Players of the kanun, the trapezoid Turkish zither, take a fragile instrument of about 5 kg to lessons and concerts by hand and by car. They need a rigid case with a hinged lid and a carrying handle. It lies flat to be loaded and is carried on edge, long side up.

The case must take a kanun with a long side of 930 mm, a square end of 380 to 400 mm, a short parallel side of 380 mm and a blunt tip 50 mm wide. The frame is 40 to 60 mm high, and the bridge reaches 85 mm above the underside. The lid may press on the instrument only at its frame. The instrument must not rattle, whatever its width and height within these ranges.

Players do not want a key to lose. They want to set their own code, and to shut the case without dialling it again. The case must stand short walks in light rain and be wiped clean. It should look like luggage, with no raw edges.

| Need | Target or limit |
|---|---|
| Yearly volume | 1,000 cases |
| Outside size, shut and stowed, over all fittings | at most 1,150 x 570 x 180 mm |
| Empty mass | at most 6 kg |
| Pull on the handle, along the wall and square to it | 400 N |
| Room for the hand | 85 mm wide, 40 mm deep |
| Soft material between instrument and any hard part | at least 5 mm |
| Open lid | stays up by itself at 90 to 110 degrees |
| Codes | at least 500 for each lock |
| Force to release a lock | at most 15 N, one finger |

---

**Plan and depth, from the instrument outwards**

The kanun fixes the inside, so I start there. A rectangular case of 1,030 x 470 mm would be simple, but it has 0.484 m² of plan. Cutting the corner along the instrument's slant leaves 0.351 m², 28 % less to cover and carry. I take the trapezoid: long side 1,030 mm, square end 470 mm, short side 380 mm, tip 60 mm, corners R20.

The depth is a sum. I want 100 mm clear for the 85 mm bridge. Two 10 mm pads, two 1 mm felts, two 3 mm panels, two 10 mm outer cushions and two 1 mm covers make it 150 mm. The rims meet 89 mm above the floor. The felt floor is 64 mm below them, so a 60 mm frame lies wholly in the base.

The width varies by 20 mm, so something must give. The base is 423 mm wide between felts. A 45 mm foam pad at the rear leaves 378 mm, and is squeezed by 2 to 22 mm. Lengthwise, the felts of end and slant leave 9 mm at 400 mm wide and 14 mm at 380 mm, of which the felt's R9 front corner takes up 9 mm. Two 62 mm foam blocks in the lid leave 38 mm under them, so they press on any frame from 40 to 60 mm high.

**A shell for a thousand a year**

I compare plywood with a moulded shell. Both halves have about 1.1 m² of surface; 3 mm of ABS would weigh 1.1 x 0.003 x 1,050 = 3.5 kg. Plywood panels of 3 mm and walls of 9 mm come to about 3.1 kg at 650 kg/m³, or 2.1 kg in poplar at about 450 kg/m³. The moulding saves no mass and needs two tools over a metre long, so I choose poplar plywood, cut on a router, though it is weaker at the handle.

Plywood will not bend to R20, so milled beech blocks carry the corners. The walls lap them by 15 mm, with a 5 mm tongue outside, and the panels sit in a 3 mm rebate. Leatherette, 1 mm thick, covers the outside: a knife-cut band round the walls, turned over the rim and down inside, and a cover drawn over the rounded cushion. The cover laps over the band, with bought piping sewn to its edge.

**Carrying it**

The plan's centre of area is 402 mm from the square end, so the handle goes there, on the base's front wall. With the instrument I expect nearly 12 kg, or 115 N; the 400 N target is about three and a half times that.

The centre of area lies 22 mm beyond the short wall. With feet on that wall alone, the case set down on edge would roll on to its slant, and could crush toes or fingers. So a heel on each half's slant reaches down to the rear feet's level. The heels bear up to 88 mm beyond the short wall, 66 mm past the centre of area, and the case stands. They are cut from 15 mm polypropylene sheet, and two screws hold each.

A fixed arch of the size I want would stand 92 mm off the wall and make the case 571 mm deep, just over the limit. Folded, it stands 32 mm off. The core is moulded in glass-filled nylon, with a foam pad moulded over it, and turns on 6 mm pegs in two nylon mounts. Each peg carries 200 N on a 2.5 mm wall: 200 / (6 x 2.5) = 13 MPa. Pulled square to the wall, each mount pries about its far end, 25 mm from its face. Its two screws, 9.5 mm from the face, then share 200 x 23.75 / 15.5 = 306 N.

The rim of a metre-long wall is weak against that pull. A 240 mm plywood lip behind the handle reaches 10 mm up behind the lid's wall, with 0.5 mm of gap, so the lid's wall helps once the base's wall has moved that far. The lip also lines up the two halves.

**Locks that shut without the code**

The front is too long for one fastening, and the handle has the middle. I put a lock on each side, 645 mm apart. Three dials of ten digits give 1,000 codes each. Every dial turns a nylon sleeve with one keyway. A steel bar with three keys is pinned to the button, and with any digit wrong a key meets a web after about 0.5 mm. With the code right, the button moves 3.2 mm and draws the bolt out of the hasp.

If button and bolt were one piece, the lid could shut only with the code set. So the button's pin draws the bolt through a slot with 2.8 mm of lost motion. The bolt enters the hasp by 2.1 mm, so a closing hasp can push it back by its 30 degree ramp while the button stays still.

The bolt spring is 0.5 mm wire, 4.5 mm mean diameter, with 4.5 working coils: 70,000 x 0.5⁴ / (8 x 4.5³ x 4.5) = 1.33 N/mm. It is pressed 2 mm at rest and 5.2 mm with the button pushed, which gives 6.9 N.

The lid's pull goes past the bolt. Picked up upside down, the lid (taken as 3 kg) and the instrument weigh 78 N, 275 mm from hinges that stand 473 mm from the front: 78 x 275 / 473 = 45 N at the locks, or more if the squeezed blocks push harder than the instrument weighs, which is yet to be measured. The hasp's tongue bears on the edge of its slot in the 1 mm steel face plate, at 45 / (2 x 1) = 23 MPa even if one lock takes it all.

Bolts, dials, buttons and hasps are zinc castings, since their shapes have many small features and the dials alone number 6,000 a year. Face, frame, key bar and hinge leaves are cut from sheet steel. Sleeves and the red slide that changes the code are moulded.

**Hinges, stay and soft lining**

Only the short rear wall is parallel to the front, so the two hinges stand there, 274 mm apart. The lid's centre lies 68 mm beyond the one nearer the tip, which carries 3 x 9.8 x 342 / 274 = 37 N. I accept that; the slant wall cannot carry a hinge on the same axis.

A webbing stay stops the lid at 100 degrees. It sits on the end wall, the only one square to the hinge line. The lid's weight, about 85 mm behind the hinges, pulls it with 3 x 9.8 x 85 / 86 = 29 N.

The locks reach through the wall, so the 10 mm wall pad is cut away there. A second, unbroken 5 mm pad covers the locks and the handle's screws. Felt lines both halves. Rivets, screws, clips, washers, pins and the four feet are bought.

**Order of work**

Locks, hinges, hasps and handle are assembled at the bench. Each half is glued up, covered and given its feet and heel. The base then gets its fittings, and its wall pads and felt after the last rivet. The lid is set on and the hasps are snapped into the locks, which places them. With the case open, hinges, hasps and stay are riveted to the lid, and its lining covers the tails.

**Check against the brief**

- Volume: the processes suit 1,000 a year; not costed.
- Size: met, 1,034 x 511 x 150 mm over piping, feet and handle folded up.
- Mass: missed. I estimate 6.8 kg against 6 kg, to be weighed. The poplar boards already save 3.1 x 200 / 650 = 1.0 kg, and walls of 6 mm would save only about 0.4 kg more; will the buyer take the 6.8 kg that remain?
- Handle pull: not shown. The sums give the loads on pegs and screws, not what the screws' threads in the nylon, the arch and the front wall, 4 mm thick beside the panel, can bear. That has to be worked out, then tested with the poplar boards.
- Hand room: met, 60 mm from wall to arch at the edges of an 85 mm hand.
- Instrument: its length, width and height fit, and pads and blocks press on every size in the range. Rattle is to be tested, also lengthwise, where only friction holds a narrow instrument; if it slides, it needs an end pad. So is whether the rear block keeps to the frame: on a 400 mm instrument it lies 23 to 53 mm in from the edge. If it does not, it must move toward the rear wall, over a rear pad cut lower to clear it, and a 380 mm instrument would then meet only part of it.
- Lid on the frame only: missed. The folded stay may touch strings or bridge.
- Soft material: met, 6 mm of foam and felt at the locks, the thinnest place.
- Lid: met with the stay, 100 degrees; to be tested with the stopped hinges.
- Codes: met, 1,000 for each lock, and the owner can change them. The digits are not drawn and have yet to be marked on the dials.
- Release force: 6.9 N from the spring; friction is to be tested.
- Shutting without the code: met, with 0.7 mm of bolt travel to spare.
- Rain: not met yet. The vinyl sheds water and wipes clean, but the rims have no gasket. On edge, their front joint and the locks' openings face up, so they need a seal or a flap, not in the model yet, and then a test.
- No raw edges: met with edge paint. The band is turned in at the rims and the cover ends at its piping, but cut edges show at the band's joint on the rear wall, at its darts in the rims' corners, and inside the rims at the plywood lip and the stay, where it is not turned down. These edges are sealed with black edge paint before the band is glued on.

Some weak spots remain. The instrument's centre lies beyond the rear pad, so when carried it leans on the slant's padding as well. Folded down, the handle reaches 15 mm below the floor, so it must be folded up before the case is laid flat, until its mounts get a stop, which is not drawn. The folded stay reaches about 100 mm in over the instrument, level with the rims and so 21 mm below the top of an 85 mm bridge; it may touch strings or bridge. Hinges with a built-in stop at 100 degrees must replace it. The stop has yet to be worked out, as it would bear only a few millimetres from the pin, and the hinges' rivets have to be tested by letting the lid fall open, which strains them far beyond its 3 x 9.8 x 85 = 2,500 N mm at rest. And a bolt that gives way to a hasp can also be pushed back with a thin tool; unless the buyer allows that, the hasp's slot needs a guard. The model still has the webbing stay, with hinges that have no stop.

design.py (build123d, millimetres) builds the pieces and their assembly, and ends with product, the parts list, where each made piece names the folder of its shop programs. Its other words: bodies: what moves as one, the first standing still; joins: how the copies of a body hold; joints: a tree, each at 0 in the pose drawn; after: joints that move first; holds_by: the pair that keeps a setting, or hand, or load; lifted: off the floor for this move; flexible: thin and springy; stops: copies that meet at the end of a range; followers: pushed along until they touch; springs: their two ends; order: each copy with the way it comes from, and how far; show: about six seconds of the product at work; slings: cloth or cord fast to two bodies; in_place: wound, tied or threaded where it sits; limbs: a latch, tab or flap that bends as part of its piece; carries: the load of its use; yearly: how many are made in a year; spec: the ratings, loads, sizes and flows of such a product; aside: pushed off its place meanwhile. Part 1 of 2:

FILE: design.py
"""Hard case for a Turkish kanun: a covered plywood shell with two combination locks and a folding handle."""

from collections import namedtuple
from functools import cache
from math import atan, cos, degrees, pi, radians, sin, tan

from build123d import *


# Shell
LENGTH, DEPTH, SHORT_SIDE, TIP, HEIGHT = 1030, 470, 380, 60, 150
CORNER_R = 20
SPLIT = 89  # floor to where the rims meet
CAP = 29  # top or bottom to the piping
SKIN, PIPING = 1, 2
PIPING_TAIL = (0.4, 7)  # sewn under the cover's edge
WALL, PANEL, CUSHION = 9, 3, 10
LIP, PANEL_PLAY = 4, 0.2  # wood left beside the panel's rebate
LAP, LAP_T = 15, 5  # half-lap of the walls on the corner blocks, its end rounded to their cutter
INSIDE_R = (29, 20, 20, 60)  # inside of the tip, square and blunt blocks
FOLD, DART, DART_TOP = 2 * SKIN, 0.6, 0.3  # the band's turn over the rim, and its cuts at the corners
TURN, TURN_FROM_END = 8, 21  # it is turned down again inside the walls, behind the pad
PAD, FRONT_PAD, FELT, FELT_R, PAD_DROP = 10, 5, 1, 2, 3  # a second, unbroken pad lies over the locks and the handle's screws
HOLD_DOWN, HOLD_DOWN_AT = (80, 30, 62), ((500, 44), (830, 388))  # they press on a frame 40 to 60 high
REAR_PAD = (240, 45, 45)  # keeps a kanun 380 to 400 wide against the front
TIE_L, TIE_DOWN, TIE_UP, TIE_STEP, TIE_R, TIE_ROOM = 240, 45, 10, 0.5, 2, 2  # locating lip behind the handle
INSIDE = SKIN + WALL

# Fittings on the hidden walls
RIVET, RIVET_HOLE, BACKING_T = 3, 3.1, 0.5  # each rivet is set on a washer inside the wall
LEAF_L, LEAF_W, LEAF_T, LEAF_CURL, LEAF_TIP, LEAF_PLAY, LEAF_BORE = 50, 22, 1.5, 255, 1.6, 0.3, 3.1
KNUCKLE_L, KNUCKLES_X = LEAF_L / 4 - 3 * LEAF_PLAY / 4, (-LEAF_L / 2, LEAF_PLAY / 2)
LEAF_HOLES = [(x, -14) for x in (-17, 0, 17)]
HINGE_FROM_END, HINGE_Z = 40, LEAF_T + LEAF_BORE / 2
FOOT_D, FOOT_H, FOOT_FLOOR, FOOT_PILOT = 15, 8, 4, 2  # for 2.9 tapping screws
FOOT_FROM_END, FOOT_FROM_FACE = 25, 20
HEEL_END, HEEL_L, HEEL_SPAN = 90, 80, 55  # reach beyond the short wall, length, and distance between its screws
STAY_W, STAY_T, STAY_END, STAY_Y, STAY_FROM_HINGE, LID_OPEN = 20, 1, 24, 14, 150, 100

# Handle
HANDLE_FROM_END, HANDLE_Y, PIVOT_Z, HANDLE_LEAN = 402, -23, 11.5, 5
ARCH_R, ARCH_Y, ARCH_END, STRAP = 63, 2, -7, 3.5  # inside radius, its centre and ends from the pivot, thickness of the core
GRIP_W, GRIP_T = (18, 30), (8, 12.5)  # width of the handle and thickness of its pad, at the ends and in the middle
RIB_T, RIB_H = 3.5, (6, 8)  # at the ends and in the middle
SHOULDER_X, SHOULDER_D, PEG_D, PEG_L = 75.5, 12, 6, 7
WAVE, WAVE_FREE = 0.5, 1  # the wave washer, fitted and free
CLIP_X, CLIP_T, GROOVE_D = 2.8, 0.7, 4  # DIN 6799 clip behind the mount's wall: it ties the arch's ends
MOUNT_L, MOUNT_R, MOUNT_WALL = 25, 19, 2.5
MOUNT_X, MOUNT_SCREWS = SHOULDER_X + WAVE, [(9.5, -7.5), (9.5, 7.5)]
BOSS_D, PILOT, PILOT_DEPTH, SCREW_HOLE, WASHER_T = 8.4, 3.3, 12.2, 4.5, 0.8  # for 4.2 tapping screws

# Lock: x toward the hasp, z out of the wall, from the middle of the face plate's seat
LOCKS_FROM_END, LOCK_Y = (780, 135), -29.5
FACE_L, FACE_W, FACE_R, SHEET = 68, 42, 4, 1
FACE_Z = 2 * SHEET
DRAFT, CAST_DRAFT = 0.6, 1.5  # of mouldings and die castings
LOCK_RIVETS = [(x, y) for x in (-29, 29) for y in (-15, 15)]
RECESS, RECESS_R = ((42, 27), (60, 18)), 5  # cross-shaped opening in the wall
AXIS_Z, DIAL_D, DIAL_W, DIAL_PITCH, DIGITS = -4.5, 18, 5, 8, 10
DIALS_X = (-DIAL_PITCH, 0, DIAL_PITCH)
NOTCH_DEPTH, NOTCH_SLOPE, DIAL_WINDOW = 0.9, 17, (5.5, 15.6)
SLEEVE_D, SLEEVE_X, WEB, SLEEVE_ROOM, PLAY, FIT = 10.4, -5.2, 2, 8.4, 0.2, 0.3  # x: its start from the dial's middle
LUG_W, LUG_L, LUG_R, LUG_POINT = 1.4, 2, 6.2, (0.6, 0.9)
GATED_LUG_R = 5.9  # the lug that carries the gate is shorter, so that the vestige stays clear of the dial's pocket
POCKET_FLARE, KEYWAY_FLARE = (0.3, 0.45), (0.5, 0.8)  # lead-ins, across and along
LUGS_Z, WEB_Z = DIAL_W / 2 - SLEEVE_X, -SLEEVE_X - WEB / 2
BOLT_T, BOLT_H, BOLT_TIP, RAMP = 1.5, 3.5, 22.1, 30
BUTTON_TRAVEL, LOST_MOTION = 3.2, 2.8  # the bolt alone gives way to the hasp by the second
SHANK_D, SHANK_X, NOSE_X = 5, (-15, 17), 15
BAR_H, KEY_L, KEY_R, KEY_GAP = 4, 2.5, 3.6, 0.5
BUTTON_X, BUTTON_L, BUTTON_W, BUTTON_H = -21.5, 14.5, 15, (3.5, 6)
STEM_X, STEM, STEM_W, STEM_END, PIN, PIN_L, BUTTON_HOLLOW = -20.5, 5, 6.5, -7.2, 2, 6, 2
PIN_HOLE = 2.05  # copper and nickel close it to the 2 H12 that an ISO 8750 spring pin takes
TAB_T, TAB_W, TAB_H, CODE_TRAVEL = 3, 11, 5, 2.7
SLIDE_W, SLIDE_WALL, THRUST_WALL, SLIDE_BACK, SLIDE_FRONT = 21.8, 1.4, 2.2, -15, 0.8
STACK_START, STACK_END = DIALS_X[0] + SLEEVE_X, DIALS_X[-1] + SLEEVE_X + DIAL_PITCH
TAB_X, TAIL_TOP = STACK_END + SHEET, STEM_END - 2 * PLAY
SPRING_SEAT, SPRING_L, SPRING_D, SPRING_Z, WIRE = -27.5, 9.5, 5, -11, 0.5
CHANNEL_L, CHANNEL_W, FLOOR_Z, EAR_Y, EAR_SLOT = 32, 22.5, -16, 11.5, 3.5  # inside of the frame
BRACKET_X, BRACKET_W, BRACKET_TOP = 18, 16, 0
DETENT_T, DETENT_R, DETENT_L, ARM_W, ARM_SWING = 0.15, 0.8, 20, 4, 8
DETENT_PATH = [(-10, DETENT_T / 2), (-5, DETENT_T / 2), (0.5, 1.2), (2.5, 3.87), (4.6, 3.2)]  # y, and height over the floor
DETENT_RIVETS, SMALL_HOLE = [(-4, -7.5), (4, -7.5)], 2.2

# Hasp: from its pin
HASP_X, HASP_PIN_Y, HASP_PIN_Z, KNUCKLE_R, KNUCKLE_GAP = 21, 2.5, 4.2, 2.5, 2.9
HASP_L, HASP_W, HASP_SHOULDER, HASP_WAIST, HASP_BACK = 46, 10.5, 14, (-6, -11), -1.9
NECK_W, NECK_L, FORK, COIL_GAP = 16, 8, 10, 5.4
SEAT_L, SEAT_W, SEAT_T, SEAT_Y, HASP_RIVETS = 31, 15, 2, 10.5, (-11.5, 11.5)
TONGUE_T, TONGUE_W, TONGUE_END, TONGUE_CUT, TONGUE_LEAD, EYE = 2, 15.5, -14, (11, 3), (0.7, 1.5), (9, 4)
COIL_R, COIL_TURNS, COIL_PITCH, COIL_LEG = 2.15, 9, 0.52, 6
COIL_END = COIL_TURNS * COIL_PITCH / 2
TONGUE_Y = LOCK_Y - HASP_PIN_Y
EYE_AT = (0, TONGUE_Y + 1, AXIS_Z - HASP_PIN_Z)
HASP_OPEN = int(2 * degrees(atan(KNUCKLE_GAP / KNUCKLE_R)))

# The halves reach down and up from the rims. Each side has a plane on its band: x along it, y up, z outward.
Half = namedtuple("Half", "way depth")
Side = namedtuple("Side", "plane length")
BASE, LID = Half(-1, SPLIT), Half(1, HEIGHT - SPLIT)
CORNERS = [Vector(0, 0), Vector(LENGTH, 0), Vector(LENGTH, DEPTH), Vector(LENGTH - SHORT_SIDE, DEPTH), Vector(0, TIP)]
WAYS = [(b - a).normalized() for a, b in zip(CORNERS, CORNERS[1:] + CORNERS[:1])]
SETBACKS = [CORNER_R * tan(radians(WAYS[k].get_angle(WAYS[k - 1])) / 2) for k in range(5)]
SIDES = {
    name: Side(Plane(CORNERS[k] + WAYS[k] * SETBACKS[k], WAYS[k], WAYS[k].cross(Vector(0, 0, 1))),
               (CORNERS[(k + 1) % 5] - CORNERS[k]).length - SETBACKS[k] - SETBACKS[(k + 1) % 5])
    for k, name in enumerate(("front", "end", "rear", "slant", "tip"))
}
WALLS = ("front", "end", "rear", "slant")
REAR = SIDES["rear"].length

# Where the fittings stand on their sides
HANDLE_X = LENGTH - CORNER_R - HANDLE_FROM_END
LOCKS = [Location((LENGTH - CORNER_R - x, LOCK_Y), turn) for x, turn in zip(LOCKS_FROM_END, (0, 180))]
HASPS = [Pos((lock * Pos(HASP_X, 0)).position.X, HASP_PIN_Y) for lock in LOCKS]
MOUNTS = [Location((HANDLE_X, HANDLE_Y), turn) * Pos(MOUNT_X, 0) for turn in (180, 0)]
LEAVES = [Location((x, 0), turn) for turn in (0, 180) for x in (HINGE_FROM_END, REAR - HINGE_FROM_END)]
FEET = {  # the case stands on edge on the rear wall's feet and on the slant's heels, whose screws are placed here too
    side: [Pos(x, half.way * (half.depth - FOOT_FROM_FACE)) for half in (BASE, LID) for x in (FOOT_FROM_END, last)]
    for side, last in (("rear", REAR - FOOT_FROM_END), ("slant", FOOT_FROM_END + HEEL_SPAN))}
STAY_X = DEPTH + HINGE_Z - STAY_FROM_HINGE - CORNER_R  # on the end wall, the only one that stands square to the hinges
STAY_SPAN = 2 * (STAY_FROM_HINGE * sin(radians(LID_OPEN / 2)) + STAY_Y * cos(radians(LID_OPEN / 2)))
STAY_REACH = STAY_SPAN / 2 - (STAY_Y - 3 * STAY_T) - 1.5 * STAY_T * pi
FRONT_RIVETS = [lock * Pos(p) for lock in LOCKS for p in LOCK_RIVETS] + [hasp * Pos(x, SEAT_Y) for hasp in HASPS for x in HASP_RIVETS]
LEAF_RIVETS = [leaf * Pos(p) for leaf in LEAVES for p in LEAF_HOLES]
STAY_RIVETS = [Pos(STAY_X, y) for y in (-STAY_Y, STAY_Y)]
SCREWS = [mount * Pos(p) for mount in MOUNTS for p in MOUNT_SCREWS]
FIXINGS = {"front": {RIVET_HOLE: FRONT_RIVETS, SCREW_HOLE: SCREWS}, "end": {RIVET_HOLE: STAY_RIVETS},
           "rear": {RIVET_HOLE: LEAF_RIVETS, FOOT_PILOT: FEET["rear"]}, "slant": {FOOT_PILOT: FEET["slant"]}}
GAPS = {"front": (HANDLE_X, TIE_L + 2 * TIE_ROOM), "end": (STAY_X, STAY_W + 2 * TIE_ROOM), "rear": (REAR / 2, DART)}  # middle and width of the lip's and the stay's room, and of the joint

LOW, FROM_X, FROM_Y = (Align.CENTER, Align.CENTER, Align.MIN), (Align.MIN, Align.CENTER), (Align.CENTER, Align.MIN)


def holes(half, side):
    """The fixing holes of one wall, by diameter."""
    found = {d: [(p.position.X, p.position.Y) for p in places if p.position.Y * half.way > 0] for d, places in FIXINGS[side].items()}
    return {d: points for d, points in found.items() if points}


def wood(half):
    """From the rims to the outside of the panel."""
    return half.depth - SKIN - CUSHION


def level(half, distance):
    return Plane.XY.offset(half.way * distance)


@cache
def outline(inset=0):
    """The plan of the case."""
    with BuildSketch() as plan:
        Polygon(*CORNERS, align=None)
        fillet(plan.vertices(), CORNER_R)
        if inset:
            offset(amount=-inset)
    return plan.sketch


@cache
def room(inset=0, front=0):
    """The plan inside the walls and corner blocks; its front may stand further in."""
    points = [CORNERS[4] + WAYS[3] * ((TIP - front) / -WAYS[3].Y), Vector(LENGTH, front), *CORNERS[2:4]]
    with BuildSketch() as plan:
        Polygon(*points, align=None)
        offset(amount=-INSIDE - inset, kind=Kind.INTERSECTION)
        for point, radius in zip(points, (INSIDE_R[0] - front / 2, *INSIDE_R[1:])):
            fillet(plan.vertices().sort_by_distance(point)[0], radius - inset)
    return plan.sketch


def turns(side):
    """The stretches of a wall along which the band is turned down inside: start and length."""
    gap = [GAPS[side][0] + way * GAPS[side][1] / 2 for way in (-1, 1)] if side in GAPS else []
    ends = [TURN_FROM_END, *gap, SIDES[side].length - TURN_FROM_END]
    return [(start, end - start) for start, end in zip(ends[::2], ends[1::2])]


def along(side):
    """A side's place in plan: x along it, y inward."""
    return Plane(SIDES[side].plane.origin, SIDES[side].plane.x_dir, (0, 0, 1)).location


@cache
def recess():
    with BuildSketch() as opening:
        for size in RECESS:
            RectangleRounded(*size, RECESS_R)
    return opening.sketch


@cache
def block_section(corner):
    with BuildSketch() as blocks:
        add(outline(SKIN))
        add(room(), mode=Mode.SUBTRACT)
        for side in WALLS:
            with Locations(along(side) * Pos(SIDES[side].length / 2, 0)):
                RectangleRounded(SIDES[side].length, 2 * (SKIN + LAP_T), LAP_T, mode=Mode.SUBTRACT)
                Rectangle(SIDES[side].length - 2 * LAP, 3 * INSIDE, align=FROM_Y, mode=Mode.SUBTRACT)
    return blocks.faces().sort_by_distance(CORNERS[corner])[0].moved(Pos(-CORNERS[corner]))


@cache
def rim_flaps():
    """What is turned over the rim, with a dart at each corner."""
    with BuildSketch() as flaps:
        add(outline(FOLD))
        add(room(SKIN), mode=Mode.SUBTRACT)
        for side in WALLS:
            with Locations(along(side) * Pos(SIDES[side].length / 2, INSIDE)):
                Rectangle(SIDES[side].length - 2 * TURN_FROM_END, FOLD, align=FROM_Y, mode=Mode.SUBTRACT)
            for start, length in turns(side):
                with Locations(along(side) * Pos(start - DART, INSIDE - SKIN)):
                    Rectangle(length + 2 * DART, 2 * FOLD, align=Align.MIN, mode=Mode.SUBTRACT)
        for k, corner in enumerate(CORNERS):
            with Locations(Plane(corner, WAYS[k] - WAYS[k - 1], (0, 0, 1))):
                Rectangle(2.5 * CORNER_R, DART, align=FROM_X, mode=Mode.SUBTRACT)
    return flaps.sketch


# Shell

def wall(half, side):
    length = SIDES[side].length
    with BuildPart() as board:
        with BuildSketch(Plane.XZ.offset(-half.way * SKIN)), Locations((length / 2, 0)):
            RectangleRounded(length, 2 * (SKIN + LAP_T), LAP_T)
            Rectangle(length - 2 * LAP, 2 * INSIDE)
            split(bisect_by=Plane.XZ.offset(SKIN))
        extrude(amount=wood(half) - SKIN, dir=(0, half.way, 0))
        with Locations((length / 2, half.way * wood(half), -INSIDE)):
            Box(length, 2 * PANEL, WALL - LIP, align=LOW, mode=Mode.SUBTRACT)
        for d, points in holes(half, side).items():
            with Locations(*points):
                Hole(d / 2, INSIDE)
        if (half, side) == (BASE, "front"):
            with BuildSketch(*LOCKS):
                add(recess())
            extrude(amount=-INSIDE, mode=Mode.SUBTRACT)
    return board.part


def corner_block(half, corner):
    with BuildPart() as block:
        with BuildSketch(level(half, SKIN)):
            add(block_section(corner))
        extrude(amount=half.way * (wood(half) - SKIN))
        with BuildSketch(level(half, wood(half))):
            add(outline(SKIN + LIP).moved(Pos(-CORNERS[corner])))
        extrude(amount=-half.way * PANEL, mode=Mode.SUBTRACT)
    return block.part


def slab(half, plan, start, end, radius=0):
    """A plan extruded between two distances from the rims, its far edge rounded."""
    with BuildPart() as body:
        with BuildSketch(level(half, start)):
            add(plan)
        extrude(amount=half.way * (end - start))
        if radius:
            fillet(body.edges().group_by(Axis.Z)[-1 if half is LID else 0], radius)
    return body.part


def cushion(half):
    with BuildPart() as foam:
        add(slab(half, outline(), 0, half.depth - SKIN, CUSHION))
        split(bisect_by=level(half, wood(half)), keep=Keep.TOP if half is LID else Keep.BOTTOM)
    return foam.part


def cover(half):
    """It laps over the band, and ends at the piping."""
    with BuildPart() as skin:
        add(slab(half, outline(-SKIN), half.depth - CAP + PIPING / 2, half.depth, CUSHION + SKIN))
        add(slab(half, outline(), 0, half.depth - SKIN, CUSHION), mode=Mode.SUBTRACT)
    return skin.part


def fold(half, leg=0):
    """The section of the band's turn from the rim to a wall's face: x toward that face, y up."""
    toward_rim = Align.MIN if half is BASE else Align.MAX
    with BuildSketch() as bend:
        Circle(FOLD)
        Circle(FOLD - SKIN, mode=Mode.SUBTRACT)
        Rectangle(FOLD, FOLD, align=(Align.MIN, toward_rim), mode=Mode.INTERSECT)
        if leg:
            with Locations((FOLD - SKIN, half.way * leg)):
                Rectangle(SKIN, leg, align=(Align.MIN, toward_rim))
    return bend.sketch.moved(Pos(0, half.way * FOLD))


def band(half):
    with BuildPart() as strip:
        add(slab(half, outline(), DART_TOP, wood(half)))
        add(slab(half, outline(SKIN), 0, wood(half)), mode=Mode.SUBTRACT)
        for plane, length in SIDES.values():
            with Locations(plane.location * Pos(length / 2, 0)):
                Box(length + 2 * DART, 2 * FOLD, 2 * FOLD, mode=Mode.SUBTRACT)
            with BuildSketch(plane.location * Location((0, 0, -FOLD), (0, -90, 0))):
                add(fold(half))
            extrude(amount=-length)
        add(slab(half, rim_flaps(), 0, SKIN))
        for side in WALLS:
            for start, length in turns(side):
                with BuildSketch(SIDES[side].plane.location * Location((start, 0, SKIN - INSIDE), (0, 90, 0))):
                    add(fold(half, TURN - FOLD))
                extrude(amount=length)
            for d, points in holes(half, side).items():
                with Locations(SIDES[side].plane), Locations(*points):
                    Hole(max(d, RIVET_HOLE) / 2, FOLD)
        if half is BASE:
            with BuildSketch(*[SIDES["front"].plane.location * lock for lock in LOCKS]):
                add(recess())
            extrude(amount=-FOLD, mode=Mode.SUBTRACT)
        with Locations(SIDES["rear"].plane.location * Pos(REAR / 2, 0)):
            Box(DART, 2 * HEIGHT, 3 * INSIDE, mode=Mode.SUBTRACT)  # butt joint
    return strip.part


@cache
def pad_openings(half):
    """Room for the locating lip and the locks."""
    with BuildSketch() as openings:
        with Locations((HANDLE_X, 0)):
            Rectangle(GAPS["front"][1], 2 * ((TIE_DOWN if half is BASE else TIE_UP) + TIE_ROOM))
        if half is BASE:
            with Locations(*LOCKS):
                RectangleRounded(RECESS[1][0], RECESS[0][1], RECESS_R)
    return openings.sketch


def pad_depth(half):
    return wood(half) - PANEL - PAD


def wall_pad(half):
    with BuildPart() as foam:
        add(slab(half, room(), PAD_DROP, pad_depth(half)))
        add(slab(half, room(PAD), 0, pad_depth(half)), mode=Mode.SUBTRACT)
        with BuildSketch(SIDES["front"].plane):
            add(pad_openings(half))
        extrude(amount=-INSIDE - PAD, mode=Mode.SUBTRACT)
        with Locations(SIDES["rear"].plane.location * Pos(REAR / 2, 0, -INSIDE)):
            Box(DART, 2 * HEIGHT, 3 * PAD, mode=Mode.SUBTRACT)
    return foam.part


def lining_form(half, thick=0):
    """What the lining encloses, standing on the step that gives its flange. The flange meets the band, and is notched for the locating lip."""
    inset = FELT - thick
    with BuildSketch() as rim:
        add(room(SKIN + inset))
        with Locations(along("front") * Pos(HANDLE_X, 0)):
            Rectangle(GAPS["front"][1] + 2 * inset, INSIDE + PANEL + TIE_STEP + inset, align=FROM_Y, mode=Mode.SUBTRACT)
    with BuildPart() as form:
        add(slab(half, room(PAD + inset, FRONT_PAD if half is BASE else 0), PAD_DROP - inset, pad_depth(half) - inset, FELT_R + thick))
        add(slab(half, rim.sketch, -PAD, PAD_DROP - inset))
        step = form.faces().filter_by(Axis.Z).sort_by(Axis.Z)[1]
        fillet(step.inner_wires()[0].edges(), FELT_R - thick)
    return form.part


def lining(half):
    # the pleats at its corners are left off
    with BuildPart() as felt:
        add(lining_form(half, FELT))
        add(lining_form(half), mode=Mode.SUBTRACT)
        split(bisect_by=level(half, PAD_DROP - FELT), keep=Keep.TOP if half is LID else Keep.BOTTOM)
    return felt.part


def make_base_front_wall(): return wall(BASE, "front")
def make_base_end_wall(): return wall(BASE, "end")
def make_base_rear_wall(): return wall(BASE, "rear")
def make_base_slant_wall(): return wall(BASE, "slant")
def make_lid_front_wall(): return wall(LID, "front")
def make_lid_end_wall(): return wall(LID, "end")
def make_lid_rear_wall(): return wall(LID, "rear")
def make_lid_slant_wall(): return wall(LID, "slant")
def make_base_tip_block(): return corner_block(BASE, 0)
def make_base_square_block(): return corner_block(BASE, 1)
def make_base_blunt_block(): return corner_block(BASE, 3)
def make_lid_tip_block(): return corner_block(LID, 0)
def make_lid_square_block(): return corner_block(LID, 1)
def make_lid_blunt_block(): return corner_block(LID, 3)
def make_base_cushion(): return cushion(BASE)
def make_lid_cushion(): return cushion(LID)
def make_base_cover(): return cover(BASE)
def make_lid_cover(): return cover(LID)
def make_base_band(): return band(BASE)
def make_lid_band(): return band(LID)
def make_base_wall_pad(): return wall_pad(BASE)
def make_lid_wall_pad(): return wall_pad(LID)
def make_base_lining(): return lining(BASE)
def make_lid_lining(): return lining(LID)
def make_panel(): return slab(LID, outline(SKIN + LIP + PANEL_PLAY), 0, PANEL)

def make_flat_pad(): return slab(LID, room(), 0, PAD)


def make_front_pad():
    """On the front wall's plane, along the straight of the wall pad."""
    straight = room(PAD).edges().filter_by(Axis.X).sort_by(Axis.Y)[0]
    with BuildPart() as foam, Locations((straight.center().X - CORNER_R, -(PAD_DROP + pad_depth(BASE)) / 2)):
        Box(straight.length, pad_depth(BASE) - PAD_DROP, FRONT_PAD, align=LOW)
    return foam.part


def make_rear_pad():
    with BuildPart() as foam:
        Box(*REAR_PAD, align=LOW)
    return foam.part

def make_locating_lip():
    """From the rim, on its glued face. It stands behind the lid's wall, so that both front walls bear the handle's pull."""
    with BuildPart() as lip:
        with BuildSketch(), Locations((0, -TIE_DOWN)):
            Rectangle(TIE_L, TIE_DOWN + TIE_UP, align=FROM_Y)
            with Locations(Pos(-HANDLE_X, TIE_DOWN)), Locations(*SCREWS):
                Circle(SCREW_HOLE / 2, mode=Mode.SUBTRACT)
        extrude(amount=-PANEL)
        with Locations((0, TIE_UP / 2)):
            Box(TIE_L, TIE_UP + 2 * SKIN, 2 * TIE_STEP, mode=Mode.SUBTRACT)
        fillet(lip.edges().group_by(Axis.Y)[-1].sort_by(Axis.Z)[-1], TIE_R)
    return lip.part


def make_hold_down():
    with BuildPart() as foam:
        Box(*HOLD_DOWN, align=LOW)
    return foam.part


def make_heel():
    """In plan: it fills the corner between the slant and the level of the rear feet, so that the case stands on edge."""
    with BuildPart() as heel:
        with BuildSketch() as plan:
            with Locations((LENGTH - SHORT_SIDE - HEEL_END, DEPTH + SKIN + FOOT_H)):
                Rectangle(HEEL_L, HEEL_L, align=(Align.MIN, Align.MAX))
            add(outline(-SKIN), mode=Mode.SUBTRACT)
            fillet(plan.vertices().group_by(Axis.Y)[-1], 2)
        extrude(amount=FOOT_D / 2, both=True)
        chamfer(heel.edges().filter_by(lambda e: abs(e.center().Z) > 1), 1)
        with Locations(*[SIDES["slant"].plane.location * Pos(at.position.X, 0, SKIN + FOOT_FLOOR) for at in FEET["slant"][:2]]):
            Hole(RIVET_HOLE / 2)
            Cylinder(3.5, HEEL_L, align=LOW, mode=Mode.SUBTRACT)
    return heel.part


def make_hinge_leaf():
    with BuildPart() as leaf:
        with BuildSketch() as plate:
            with Locations((0, -LEAF_W)):
                Rectangle(LEAF_L, LEAF_W - HINGE_Z - 2 * LEAF_PLAY, align=FROM_Y)
            fillet(plate.vertices().group_by(Axis.Y)[0], 4)
            with Locations(*LEAF_HOLES):
                Circle(RIVET_HOLE / 2, mode=Mode.SUBTRACT)
        extrude(amount=LEAF_T)
        with BuildSketch(*[Plane.YZ.offset(x) for x in KNUCKLES_X]):
            with BuildLine():
                Line((-2 * HINGE_Z, LEAF_T / 2), (0, LEAF_T / 2))
                curl = CenterArc((0, HINGE_Z), HINGE_Z - LEAF_T / 2, -90, LEAF_CURL)
                PolarLine(curl @ 1, LEAF_TIP, LEAF_CURL)
            trace(line_width=LEAF_T)
        extrude(amount=KNUCKLE_L)
    return leaf.part


def make_stay():
    """Webbing as it lies in the shut case; its folds are heat-set, so that it doubles inward."""
    bend = 1.5 * STAY_T
    with BuildPart() as ribbon:
        with BuildSketch(Plane.YZ):
            with BuildLine():
                FilletPolyline((-STAY_END, -STAY_T / 2), (-bend, -STAY_T / 2), (-bend, -2 * STAY_T - STAY_REACH), radius=bend)
                mirror(about=Plane.YZ)
                CenterArc((0, -2 * STAY_T - STAY_REACH), bend, 180, 180)
            trace(line_width=STAY_T)
        extrude(amount=STAY_W / 2, both=True)
        with Locations((0, -STAY_Y), (0, STAY_Y)):
            Hole(RIVET_HOLE / 2, 2 * STAY_T)
    return ribbon.part


# Handle: from the middle of its pivot line, the arch toward +y

def arch(angle):
    """A plane across the arch."""
    return Plane(Location((0, ARCH_Y), angle) * Plane.XZ.location)


def make_handle_core():
    back, edge = ARCH_R + STRAP, GRIP_W[1] / 2 + 1
    top = ARCH_Y + back
    with BuildPart() as core:
        with BuildSketch(arch(-10)):
            with BuildLine():
                Polyline((ARCH_R, 0), (ARCH_R + 0.5, edge), (back - 0.3, edge), (back, 0))
                mirror(about=Plane.XZ)
            make_face()
        revolve(axis=Axis((0, ARCH_Y, 0), (0, 0, 1)), revolution_arc=200)
        with BuildSketch(), Locations((0, ARCH_Y)):
            Ellipse(back + RIB_H[0], back + RIB_H[1])
            Circle(back - 1, mode=Mode.SUBTRACT)
        extrude(amount=RIB_T / 2, both=True)
        with BuildSketch():
            Polygon((back - 1, -SHOULDER_D / 3), (SHOULDER_X - 1, -SHOULDER_D / 3), (SHOULDER_X - 1, SHOULDER_D / 3), (back - 1, SHOULDER_D), align=None)  # gusset of the peg
            mirror(about=Plane.YZ)
        extrude(amount=RIB_T / 2, both=True)
        with BuildSketch(Plane.YZ):
            Polygon((ARCH_END, 0), (ARCH_END + 0.5, -GRIP_W[0] / 2), (top, -GRIP_W[1] / 2), (top + 2 * RIB_H[1], 0), (top, GRIP_W[1] / 2), (ARCH_END + 0.5, GRIP_W[0] / 2), align=None)
        extrude(amount=SHOULDER_X, both=True, mode=Mode.INTERSECT)
        with BuildSketch() as peg:
            with Locations((ARCH_R + 1, 0)):
                Rectangle(SHOULDER_X + PEG_L - ARCH_R - 1, PEG_D / 2, align=Align.MIN)
            chamfer(peg.vertices().group_by(Axis.X)[-1].sort_by(Axis.Y)[-1], 0.5)
            with Locations((SHOULDER_X - 2, 0)):
                Rectangle(2, SHOULDER_D / 2, align=Align.MIN)
            with Locations((MOUNT_X + CLIP_X + CLIP_T, GROOVE_D / 2)):
                Rectangle(CLIP_T + PLAY / 2, PEG_D, align=(Align.MAX, Align.MIN), mode=Mode.SUBTRACT)
            mirror(about=Plane.YZ)
        revolve(axis=Axis.X)
    return core.part


def grip():
    """The pad's outside: a crown that swells toward the middle."""
    with BuildPart() as body:
        for angle in (-7.2, *range(6, 180, 14), 187.2):
            width, thick = (a + (b - a) * sin(radians(angle)) for a, b in (GRIP_W, GRIP_T))
            with BuildSketch(arch(angle)):
                with BuildLine():
                    crown = EllipticalCenterArc((ARCH_R + STRAP - 1, 0), thick + 1, width / 2 - 0.1, start_angle=-90, arc_size=180)
                    Line(crown @ 1, crown @ 0)
                make_face()
        loft()
    return body.part


def make_handle_pad():
    with BuildPart() as pad:
        add(grip())
        add(make_handle_core(), mode=Mode.SUBTRACT)
    return pad.part


def dome(inset=0):
    with BuildPart() as body:
        with BuildSketch():
            Ellipse(MOUNT_L - inset, MOUNT_R - inset)
            Rectangle(MOUNT_L, MOUNT_R, align=Align.MIN, mode=Mode.INTERSECT)
        revolve(axis=Axis.X, revolution_arc=180)
    return body.part


def mount_hollow():
    with BuildPart() as hollow:
        add(dome(MOUNT_WALL))
        split(bisect_by=Plane.YZ.rotated((0, 1, 0)).offset(MOUNT_WALL))
        with BuildSketch(), Locations(*MOUNT_SCREWS):
            Circle(BOSS_D / 2)
        extrude(amount=MOUNT_R, taper=-1, mode=Mode.SUBTRACT)
    return hollow.part


def make_handle_mount():
    with BuildPart() as mount:
        add(dome())
        add(mount_hollow(), mode=Mode.SUBTRACT)
        with BuildSketch(), Locations(*MOUNT_SCREWS):
            Circle(PILOT / 2)
        extrude(amount=PILOT_DEPTH, taper=0.5, mode=Mode.SUBTRACT)
        with BuildSketch(Plane.YZ), Locations((0, PIVOT_Z)):
            Circle((PEG_D + FIT) / 2)
        extrude(amount=PEG_L, mode=Mode.SUBTRACT)
    return mount.part


# Lock

FACE_SLOTS = [  # middle, length and width of the openings for the dials, the button's stem, the red tab and the hasp's tongue
    *[(x, *DIAL_WINDOW) for x in DIALS_X],
    (STEM_X - BUTTON_TRAVEL / 2, STEM + BUTTON_TRAVEL, STEM_W + 2 * PLAY),
    (TAB_X + (TAB_T + CODE_TRAVEL) / 2, TAB_T + CODE_TRAVEL, TAB_W + 2 * PLAY),
    (HASP_X, TONGUE_T + 4 * PLAY, TONGUE_W + 4 * PLAY),
]


def pan(inset=0):
    """The pressed shape of the face plate."""
    with BuildPart() as body:
        with BuildSketch(Plane.XY.offset(-FACE_Z)):
            RectangleRounded(FACE_L - 2 * inset, FACE_W - 2 * inset, FACE_R - inset)
        extrude(amount=2 * FACE_Z - inset)
        fillet(body.edges().group_by(Axis.Z)[-1], FACE_Z - inset)
    return body.part


def make_face_plate():
    with BuildPart() as face:
        add(pan())
        add(pan(SHEET), mode=Mode.SUBTRACT)
        split(bisect_by=Plane.XY)
        with BuildSketch():
            for x, length, width in FACE_SLOTS:
                with Locations((x, 0)):
                    Rectangle(length, width)
            with Locations(*LOCK_RIVETS):
                Circle(RIVET_HOLE / 2)
        extrude(amount=FACE_Z, mode=Mode.SUBTRACT)
    return face.part


@cache
def flange():
    """One of the frame's two flanges. Its ears are forked round the rivets, which stand too near the ends for closed holes."""
    root = CHANNEL_W / 2 + 2 * SHEET
    with BuildSketch() as plate:
        with Locations((0, EAR_Y)):
            Rectangle(FACE_L - 2 * FACE_Z, FACE_W / 2 - FACE_Z - EAR_Y, align=FROM_Y)
        fillet(plate.vertices(), FACE_R - FACE_Z + PLAY)
        Rectangle(CHANNEL_L + 2 * SHEET, 2 * root, mode=Mode.SUBTRACT)
        for x, y in LOCK_RIVETS:
            with Locations(Location((x, y), 0 if x > 0 else 180)):
                SlotCenterPoint((EAR_SLOT, 0), (0, 0), EAR_SLOT, mode=Mode.SUBTRACT)
    return plate.sketch


def make_lock_frame():
    side, floor, bend = (CHANNEL_W + SHEET) / 2, FLOOR_Z - SHEET / 2, 1.5 * SHEET
    with BuildPart() as frame:
        with BuildSketch(Plane.YZ):
            with BuildLine():
                FilletPolyline((-side - 2 * bend, SHEET / 2), (-side, SHEET / 2), (-side, floor), (side, floor), (side, SHEET / 2), (side + 2 * bend, SHEET / 2), radius=bend)
            trace(line_width=SHEET)
        extrude(amount=CHANNEL_L / 2, both=True)
        with BuildSketch():
            add(flange())
            mirror(about=Plane.XZ)
        extrude(amount=SHEET)
        with BuildSketch(Plane.XZ):
            with BuildLine():
                FilletPolyline((0, floor), (BRACKET_X + SHEET / 2, floor), (BRACKET_X + SHEET / 2, BRACKET_TOP), radius=bend)
            trace(line_width=SHEET)
        extrude(amount=BRACKET_W / 2, both=True)
        with Locations((BRACKET_X, 0, AXIS_Z)):
            Box(3 * SHEET, 2 * BOLT_T + FIT, BOLT_H + FIT, mode=Mode.SUBTRACT)
        with Locations((0, 0, FLOOR_Z)), Locations(*DETENT_RIVETS):
            Hole(SMALL_HOLE / 2, SHEET)
    return frame.part


def detent_foot():
    with BuildSketch() as foot:
        with Locations((0, DETENT_PATH[0][0])):
            Rectangle(DETENT_L, DETENT_PATH[1][0] - DETENT_PATH[0][0] - 2 * DETENT_T, align=FROM_Y)
        with Locations(*DETENT_RIVETS):
            Circle(SMALL_HOLE / 2, mode=Mode.SUBTRACT)
    return foot.sketch


def make_detent_spring():
    with BuildPart() as spring:
        with BuildSketch(*[Plane.YZ.offset(x) for x in DIALS_X]):
            with BuildLine():
                FilletPolyline(*DETENT_PATH, radius=DETENT_R + DETENT_T / 2)
            trace(line_width=DETENT_T)
        extrude(amount=ARM_W / 2, both=True)
        extrude(detent_foot(), DETENT_T)
    return spring.part


def make_bolt():
    """From the dials' axis, +y to the front: a half-round shank, a ramped nose, and a tang for the spring.
    The button's pin draws it by a slot, so the hasp snaps in whatever the dials show."""
    heel, tang, ramp = SPRING_SEAT + SPRING_L, SPRING_Z - AXIS_Z, BOLT_H - PLAY
    toe = STACK_START - THRUST_WALL - 2 * PLAY
    with BuildPart() as bolt:
        with BuildSketch(Plane.YZ.offset(SHANK_X[0])):
            Circle(SHANK_D / 2)
        extrude(amount=SHANK_X[1] - SHANK_X[0])
        split(bisect_by=Plane.XY, keep=Keep.BOTTOM)
        with BuildSketch():
            with Locations((SHANK_X[0], 0)):
                Rectangle(SHANK_X[0] - STEM_X + STEM / 2, STEM, align=(Align.MAX, Align.CENTER))
            with Locations((toe, 0)):
                Rectangle(toe - heel, -tang, align=Align.MAX)
            with Locations((STEM_X + LOST_MOTION / 2, 0)):
                SlotOverall(LOST_MOTION + PIN, PIN + PLAY, mode=Mode.SUBTRACT)
        extrude(amount=-BOLT_T)
        with BuildSketch():
            Polygon((NOSE_X, -BOLT_H / 2), (BOLT_TIP, -BOLT_H / 2), (BOLT_TIP, BOLT_H / 2 - ramp), (BOLT_TIP - ramp * tan(radians(RAMP)), BOLT_H / 2), (NOSE_X, BOLT_H / 2), align=None)
            with Locations((heel, tang)):
                Rectangle(toe - heel, SPRING_D, align=FROM_X)
                Rectangle(SPRING_L - BUTTON_TRAVEL - 1, SPRING_D / 2 - PLAY, align=(Align.MAX, Align.CENTER))
        extrude(amount=BOLT_T, both=True)
    return bolt.part


def make_key_bar():
    """Lies on the flat of the bolt's shank and is pinned to the button; a key stands behind each sleeve's web."""
    keys = [x + WEB / 2 + KEY_GAP for x in DIALS_X]
    with BuildPart() as bar:
        with BuildSketch(), Locations((STEM_X, 0)):
            Rectangle(keys[-1] + KEY_L - STEM_X, BAR_H, align=FROM_X)
            Rectangle(STEM, STEM)
            Circle(SMALL_HOLE / 2, mode=Mode.SUBTRACT)
        with BuildSketch(), Locations(*[(x, -KEY_R) for x in keys]):
            Rectangle(KEY_L, KEY_R, align=Align.MIN)
        extrude(amount=BOLT_T)
    return bar.part


def make_bolt_spring():
    # its coils are drawn as a tube
    with BuildPart() as coil:
        Cylinder(SPRING_D / 2, SPRING_L, align=LOW)
        Hole(SPRING_D / 2 - WIRE)
    return coil.part


def flared(width, length, flare):
    """The section of a slot that runs from y = 0 to its flared mouth."""
    with BuildSketch() as slot:
        Polygon((0, 0), (width / 2, 0), (width / 2, length - flare[1]), (width / 2 + flare[0], length), (0, length), align=None)
        mirror(about=Plane.YZ)
    return slot.sketch


def make_sleeve():
    """Its web lies under the dial, with a keyway (to -y) that passes a key at one digit only; two pointed lugs mesh with the dial."""
    with BuildPart() as sleeve:
        with BuildSketch(Plane.XY.offset(LUGS_Z)):
            Circle(SLEEVE_D / 2)
        extrude(amount=-LUGS_Z, taper=DRAFT)
        with Locations((0, 0, LUGS_Z)):
            Cylinder(SLEEVE_D / 2, DIAL_PITCH - LUGS_Z, align=LOW)
        with BuildSketch(Plane.YZ.offset(-LUG_R)):
            with Locations((0, LUGS_Z - LUG_L)):
                Trapezoid(LUG_W, LUG_POINT[1], degrees(atan(LUG_POINT[1] / LUG_POINT[0])), rotation=180, align=(Align.CENTER, Align.MAX))
            with Locations((0, LUGS_Z)):
                Rectangle(LUG_W, LUG_L - LUG_POINT[1], align=(Align.CENTER, Align.MAX))
        extrude(amount=LUG_R + GATED_LUG_R)
        for start, end in ((WEB_Z, 0), (WEB_Z + WEB, DIAL_PITCH)):
            with BuildSketch(Plane.XY.offset(start)):
                Circle(SLEEVE_ROOM / 2)
            extrude(amount=end - start, taper=-DRAFT, mode=Mode.SUBTRACT)
        Hole((SHANK_D + PLAY) / 2)
        with BuildPart(mode=Mode.SUBTRACT):
            with BuildSketch(Plane.XZ), Locations((-BOLT_T / 2, WEB_Z)):
                add(flared(BOLT_T + PLAY, WEB, KEYWAY_FLARE))
            extrude(amount=SLEEVE_ROOM / 2)
            Cylinder(SLEEVE_ROOM / 2, DIAL_PITCH, align=LOW, mode=Mode.INTERSECT)
    return sleeve.part


def make_dial():
    """From its middle, a digit to +y: ten shallow V notches for the detent outside, ten flared pockets for the sleeve's lugs inside."""
    with BuildPart() as dial:
        Cylinder(DIAL_D / 2, DIAL_W)
        chamfer(dial.edges().filter_by(GeomType.CIRCLE), 0.4)
        Hole((SLEEVE_D + PLAY) / 2)
        with BuildSketch(), PolarLocations(DIAL_D / 2 - NOTCH_DEPTH, DIGITS):
            Polygon((0, 0), *[(NOTCH_DEPTH, way * NOTCH_DEPTH / tan(radians(NOTCH_SLOPE))) for way in (-1, 1)], align=None)
        extrude(amount=DIAL_W, both=True, mode=Mode.SUBTRACT)
        with BuildSketch(*[Rot(0, 0, 360 / DIGITS * k) * Plane.YZ.location for k in range(DIGITS)]), Locations((0, DIAL_W / 2 - LUG_L - PLAY)):
            add(flared(LUG_W + FIT, LUG_L + PLAY, POCKET_FLARE))
        extrude(amount=LUG_R + FIT, mode=Mode.SUBTRACT)
    return dial.part


def make_code_slide():
    """Moves the sleeves out of mesh to change the code: a box round them, a red tab in the face plate, and a tail that seats the bolt spring."""
    deep, start, end = SLIDE_FRONT - SLIDE_BACK, STACK_START - THRUST_WALL, TAB_X + TAB_T
    back, lean = Plane.XY.offset(SLIDE_BACK), (AXIS_Z - SLIDE_BACK) * tan(radians(DRAFT))
    with BuildPart() as slide:
        with BuildSketch(back), Locations((start, 0)):
            Rectangle(end + 2 * lean - start, SLIDE_W, align=FROM_X)
        extrude(amount=deep, taper=DRAFT)
        with BuildSketch(back), Locations((SPRING_SEAT - SLIDE_WALL, 0)):
            Rectangle(STACK_START + SLIDE_WALL - SPRING_SEAT, SPRING_D + 1 + 2 * SLIDE_WALL, align=FROM_X)
        extrude(amount=TAIL_TOP - SLIDE_BACK, taper=DRAFT)
        with BuildSketch(Plane.XY), Locations((TAB_X, 0)):
            Rectangle(TAB_T, TAB_W, align=FROM_X)
        extrude(amount=FACE_Z + TAB_H, taper=DRAFT)
        fillet(slide.edges().group_by(Axis.Z)[-1].filter_by(Axis.X), 2)
        with BuildSketch(back):
            with Locations((STACK_START - FIT / 2 - lean, 0)):
                Rectangle(STACK_END - STACK_START + FIT + 2 * lean, SLIDE_W - 2 * SLIDE_WALL + PLAY, align=FROM_X)
        extrude(amount=deep + 1, taper=DRAFT, mode=Mode.SUBTRACT)
        with BuildSketch(back), Locations((SPRING_SEAT - lean / 2, 0)):
            Rectangle(start - SPRING_SEAT, SPRING_D + 1, align=FROM_X)
        extrude(amount=AXIS_Z - SLIDE_BACK, taper=DRAFT, mode=Mode.SUBTRACT)
        with BuildSketch(back):
            Rectangle(2 * BRACKET_X, SHANK_D + 2 * PLAY + 2 * lean)
        extrude(amount=AXIS_Z + (SHANK_D + PLAY) / 2 - SLIDE_BACK, taper=DRAFT, mode=Mode.SUBTRACT)
    return slide.part


def make_button(drilled=True):
    """From the middle of its underside; it rises toward the dials."""
    stem, end, pin = STEM_X - BUTTON_X, STEM_END - FACE_Z, AXIS_Z - FACE_Z
    with BuildPart() as button:
        with BuildSketch():
            RectangleRounded(BUTTON_L, BUTTON_W, 2)
        extrude(amount=BUTTON_H[1], taper=4)
        with BuildSketch(Plane.XZ):
            Polygon((-BUTTON_L / 2, BUTTON_H[0]), (stem, BUTTON_H[1]), (-BUTTON_L / 2, BUTTON_H[1]), align=None)
        extrude(amount=BUTTON_W, both=True, mode=Mode.SUBTRACT)
        fillet(button.edges().filter_by(lambda e: e.bounding_box().min.Z > 1), 1)
        with BuildSketch():
            RectangleRounded(BUTTON_L - 3, BUTTON_W - 3, 1)
        extrude(amount=BUTTON_HOLLOW, taper=4, mode=Mode.SUBTRACT)
        with BuildSketch(Plane.XY.offset(BUTTON_HOLLOW)), Locations((stem, 0)):
            Rectangle(STEM, STEM_W)
        extrude(amount=end - BUTTON_HOLLOW, taper=1)
        fillet(button.edges().filter_by(Plane.XY).filter_by_position(Axis.Z, BUTTON_HOLLOW - PLAY, BUTTON_HOLLOW + PLAY), 0.5)
        with BuildSketch(Plane.XY.offset(pin + STEM / 2 + PLAY)), Locations((stem, 0)):
            Rectangle(2 * STEM, 2 * BOLT_T + PLAY)
        extrude(amount=-2 * STEM, taper=-CAST_DRAFT, mode=Mode.SUBTRACT)
        if drilled:
            with Locations(Plane.XZ), Locations((stem, pin)):
                Hole(PIN_HOLE / 2)
    return button.part

def make_hasp(drilled=True):
    with BuildPart() as hasp:
        with BuildSketch(Plane.XY.offset(HASP_BACK)) as arm:
            with BuildLine():
                Polyline((0, -KNUCKLE_GAP), (HASP_SHOULDER / 2, -KNUCKLE_GAP), (HASP_SHOULDER / 2, HASP_WAIST[0]), (HASP_W / 2, HASP_WAIST[1]), (HASP_W / 2, -HASP_L), (0, -HASP_L))
                mirror(about=Plane.YZ)
            make_face()
            fillet(arm.vertices().filter_by(lambda v: abs(v.X) > 1 and v.Y < -KNUCKLE_GAP - 1), 3)
        extrude(amount=KNUCKLE_R - HASP_BACK)
        fillet(hasp.edges().group_by(Axis.Z)[-1].filter_by(lambda e: e.center().Y < -KNUCKLE_GAP - 0.1), KNUCKLE_R)
        with BuildSketch(Plane.YZ.offset(COIL_GAP / 2), Plane.YZ.offset(PLAY - FORK / 2)):
            Circle(KNUCKLE_R)
            with Locations((0, KNUCKLE_R)):
                Rectangle(KNUCKLE_GAP, KNUCKLE_R - HASP_BACK, align=Align.MAX)
        extrude(amount=(FORK - COIL_GAP) / 2 - PLAY)
        with BuildSketch(Plane.XY.offset(HASP_BACK)), Locations((0, TONGUE_Y)):
            Rectangle(TONGUE_T + PLAY, TONGUE_W)
        extrude(amount=TONGUE_END - HASP_BACK, taper=1)
        chamfer(hasp.edges().group_by(Axis.Z)[0].sort_by(Axis.Y)[0], *TONGUE_CUT, reference=hasp.faces().filter_by(lambda f: f.center().Z < HASP_BACK - 1).sort_by(Axis.Y)[0])
        with BuildSketch(Plane.XZ):
            Polygon((TONGUE_T / 2 - TONGUE_LEAD[0], TONGUE_END), (TONGUE_T, TONGUE_END), (TONGUE_T, TONGUE_END + 3 * TONGUE_LEAD[1]), align=None)  # lead-in
            mirror(about=Plane.YZ)
        extrude(amount=HASP_L, mode=Mode.SUBTRACT)
        fillet(hasp.faces().filter_by(Axis.Z).filter_by(lambda f: f.inner_wires())[0].inner_wires()[0].edges(), 0.4)
        with Locations(EYE_AT):
            Box(HASP_W, *EYE, mode=Mode.SUBTRACT)
        if drilled:
            with Locations(Plane.YZ):
                Hole(SMALL_HOLE / 2)
    return hasp.part


def fork():
    """The room in the mount for the hasp's lugs and for the spring's leg."""
    with BuildPart() as gap:
        with BuildSketch(Plane.XY.offset(HASP_PIN_Z + KNUCKLE_R)), Locations((0, KNUCKLE_GAP)):
            Rectangle(FORK, NECK_L, align=(Align.CENTER, Align.MAX))
        extrude(amount=-HASP_PIN_Z - KNUCKLE_R - 1, taper=-CAST_DRAFT)
        Box(COIL_GAP + 2 * WIRE, 2 * (COIL_LEG + WIRE), HASP_PIN_Z + HASP_BACK, align=LOW)
        fillet(gap.edges().filter_by(Axis.Y).filter_by_position(Axis.Z, 1, HASP_PIN_Z).filter_by_position(Axis.Y, 0, NECK_L), 0.4)
    return gap.part

def make_hasp_mount(drilled=True):
    """From its seat on the lid, under the pin."""
    with BuildPart() as mount:
        with BuildSketch(), Locations((0, -KNUCKLE_R)):
            Rectangle(NECK_W, KNUCKLE_R + NECK_L, align=FROM_Y)
        extrude(amount=HASP_PIN_Z + KNUCKLE_R, taper=CAST_DRAFT)
        fillet(mount.edges().group_by(Axis.Z)[-1].filter_by(Axis.X), KNUCKLE_R)
        with BuildPart() as seat:
            with BuildSketch(), Locations((0, SEAT_Y)):
                RectangleRounded(SEAT_L, SEAT_W, 2)
            extrude(amount=SEAT_T)
            fillet(seat.edges().group_by(Axis.Z)[-1], 1.2)
        add(fork(), mode=Mode.SUBTRACT)
        with Locations(*[(x, SEAT_Y) for x in HASP_RIVETS]):
            Hole(RIVET_HOLE / 2)
        if drilled:
            with Locations(Plane.YZ), Locations((0, HASP_PIN_Z)):
                Hole(PIN_HOLE / 2)
    return mount.part


def make_hasp_spring():
    # its coils are drawn as a ring
    with BuildPart() as spring:
        with BuildSketch(Plane.YZ):
            Circle(COIL_R + WIRE / 2)
            Circle(COIL_R - WIRE / 2, mode=Mode.SUBTRACT)
        extrude(amount=COIL_END + WIRE / 2, both=True)
        for way in (-1, 1):
            with BuildSketch(Plane.XZ), Locations((way * COIL_END, -COIL_R)):
                Circle(WIRE / 2 - 0.01)
            extrude(amount=-way * COIL_LEG)
    return spring.part


# Bought parts

def make_piping(half):
    with BuildPart() as welt:
        with BuildSketch(Plane.YZ.offset(LENGTH / 2)):
            with Locations((-PIPING / 2, 0)):
                Circle(PIPING / 2)
            with Locations((0, half.way * PIPING_TAIL[1] / 2)):
                Rectangle(*PIPING_TAIL)
        sweep(path=outline().wire())
        with Locations(SIDES["rear"].plane.location * Pos(REAR / 2, 0)):
            Box(DART, CAP, CAP, mode=Mode.SUBTRACT)
    return welt.part


def make_rivet(d, grip):
    with BuildPart() as rivet:
        with BuildSketch(Plane.XZ):
            with BuildLine():
                TangentArc((0, 0.6 * d), (0.875 * d, 0), tangent=(1, 0))
                Polyline((0.875 * d, 0), (d / 2, 0), (d / 2, -grip), (0.875 * d, -grip))
                TangentArc((0, -grip - 0.6 * d), (0.875 * d, -grip), tangent=(1, 0))
                Line((0, -grip - 0.6 * d), (0, 0.6 * d))
            make_face()
        revolve()
    return rivet.part


def make_spring_pin(length):
    # 2.13 across or more when free; drawn solid, as its plated hole squeezes it
    with BuildPart() as pin:
        Cylinder(PIN / 2, length, align=LOW)
        chamfer(pin.edges().filter_by(GeomType.CIRCLE), 0.2)
    return pin.part


def make_washer(bore, outside, thick):
    with BuildPart() as washer:
        Cylinder(outside / 2, thick, align=LOW)
        Hole(bore / 2)
    return washer.part


def make_clip():
    # its three lugs are drawn as one ring
    with BuildPart() as clip:
        add(make_washer(GROOVE_D, 9, CLIP_T))
        Box(PEG_D, 0.8 * GROOVE_D, CLIP_T, align=(Align.MIN, Align.CENTER, Align.MIN), mode=Mode.SUBTRACT)
    return clip.part


def make_screw(d, length, head, high):
    # its cross recess is left off
    with BuildPart() as screw:
        with BuildSketch(Plane.XZ):
            Polygon((0, -length), (0.1 * d, -length), (d / 2, 0.8 * d - length), (d / 2, 0), (head / 2, 0), (head / 2, 0.6 * high), (head / 3, high), (0, high), align=None)
        revolve()
    return screw.part


def make_foot():
    with BuildPart() as foot:
        Cone(FOOT_D / 2, FOOT_D / 2 - 1, FOOT_H, align=LOW)
        with Locations((0, 0, FOOT_H)):
            CounterBoreHole(RIVET_HOLE / 2, 3.5, FOOT_H - FOOT_FLOOR)
    return foot.part


# Places in the product

RIM = Pos(0, 0, SPLIT)
ON = {name: RIM * side.plane.location for name, side in SIDES.items()}
ALONG_X = Plane.YZ.location
SQUARE_CORNERS = [RIM * Location(CORNERS[1]), RIM * Location(CORNERS[2], (0, 0, 90))]
LOCK_AT = [ON["front"] * lock for lock in LOCKS]
DIAL_AT = [lock * Pos(x, 0, AXIS_Z) * ALONG_X for lock in LOCK_AT for x in DIALS_X]
HASP_AT = [ON["front"] * hasp * Pos(0, 0, HASP_PIN_Z) for hasp in HASPS]
HANDLE_AT = ON["front"] * Pos(HANDLE_X, HANDLE_Y, PIVOT_Z) * Rot(HANDLE_LEAN, 0, 0)

if __name__ == "__main__":
    panel, flat_pad, hold_down = make_panel(), make_flat_pad(), make_hold_down()
    base_square, lid_square, leaf, foot, heel = make_base_square_block(), make_lid_square_block(), make_hinge_leaf(), make_foot(), make_heel()
    face, frame, detent, bolt, bolt_spring = make_face_plate(), make_lock_frame(), make_detent_spring(), make_bolt(), make_bolt_spring()
    key_bar, sleeve, dial, code_slide, button = make_key_bar(), make_sleeve(), make_dial(), make_code_slide(), make_button()
    hasp, hasp_mount, hasp_spring, mount = make_hasp(), make_hasp_mount(), make_hasp_spring(), make_handle_mount()
    lock_rivet, hinge_rivet, stay_rivet = (make_rivet(RIVET, INSIDE + BACKING_T + t) for t in (FACE_Z, LEAF_T, STAY_T))
    hinge_pin, detent_rivet = make_rivet(RIVET, LEAF_L + 2 * LEAF_PLAY), make_rivet(PIN, SHEET + DETENT_T)
    hasp_pin, button_pin, screw, foot_screw = make_spring_pin(NECK_W), make_spring_pin(PIN_L), make_screw(4.2, 25, 8, 3.5), make_screw(2.9, 13, 5.5, 2.4)
    washer, backing, wave_washer, clip = make_washer(4.3, 9, WASHER_T), make_washer(3.2, 7, BACKING_T), make_washer(6.4, 12, WAVE_FREE), make_clip()
    assembly = Compound(children=[
        ON["front"] * make_base_front_wall(),  # Base front wall-1
        ON["end"] * make_base_end_wall(),  # Base end wall-1
        ON["rear"] * make_base_rear_wall(),  # Base rear wall-1
        ON["slant"] * make_base_slant_wall(),  # Base slant wall-1
        ON["front"] * make_lid_front_wall(),  # Lid front wall-1
        ON["end"] * make_lid_end_wall(),  # Lid end wall-1
        ON["rear"] * make_lid_rear_wall(),  # Lid rear wall-1
        ON["slant"] * make_lid_slant_wall(),  # Lid slant wall-1
        RIM * make_base_tip_block(),  # Base tip block-1
        *[at * base_square for at in SQUARE_CORNERS],  # Base square block
        RIM * Pos(CORNERS[3]) * make_base_blunt_block(),  # Base blunt block-1
        RIM * make_lid_tip_block(),  # Lid tip block-1
        *[at * lid_square for at in SQUARE_CORNERS],  # Lid square block
        RIM * Pos(CORNERS[3]) * make_lid_blunt_block(),  # Lid blunt block-1
        *[RIM * Pos(0, 0, z) * panel for z in (-wood(BASE), wood(LID) - PANEL)],  # Panel
        RIM * make_base_cushion(),  # Base cushion-1
        RIM * make_lid_cushion(),  # Lid cushion-1
        RIM * make_base_cover(),  # Base cover-1
        RIM * make_lid_cover(),  # Lid cover-1
        RIM * make_base_band(),  # Base band-1
        RIM * make_lid_band(),  # Lid band-1
        Pos(0, 0, CAP) * make_piping(BASE),  # Base piping-1
        Pos(0, 0, HEIGHT - CAP) * make_piping(LID),  # Lid piping-1
        *[RIM * Pos(0, 0, z) * flat_pad for z in (PANEL - wood(BASE), wood(LID) - PANEL - PAD)],  # Flat pad
        RIM * make_base_wall_pad(),  # Base wall pad-1
        RIM * make_lid_wall_pad(),  # Lid wall pad-1
        ON["front"] * Pos(0, 0, -INSIDE - PAD - FRONT_PAD) * make_front_pad(),  # Front pad-1
        RIM * make_base_lining(),  # Base lining-1
        RIM * make_lid_lining(),  # Lid lining-1
        RIM * along("rear") * Pos(REAR / 2, INSIDE + PAD + FELT + REAR_PAD[1] / 2, FELT - pad_depth(BASE)) * make_rear_pad(),  # Rear pad-1
        *[RIM * Pos(x, y, pad_depth(LID) - FELT - HOLD_DOWN[2]) * hold_down for x, y in HOLD_DOWN_AT],  # Hold-down
        *[ON["rear"] * at * leaf for at in LEAVES],  # Hinge leaf
        *[ON["rear"] * at * Pos(LEAF_L / 2 + LEAF_PLAY, 0, HINGE_Z) * ALONG_X * hinge_pin for at in LEAVES[:2]],  # Hinge pin
        *[ON["rear"] * at * Pos(0, 0, LEAF_T) * hinge_rivet for at in LEAF_RIVETS],  # Hinge rivet
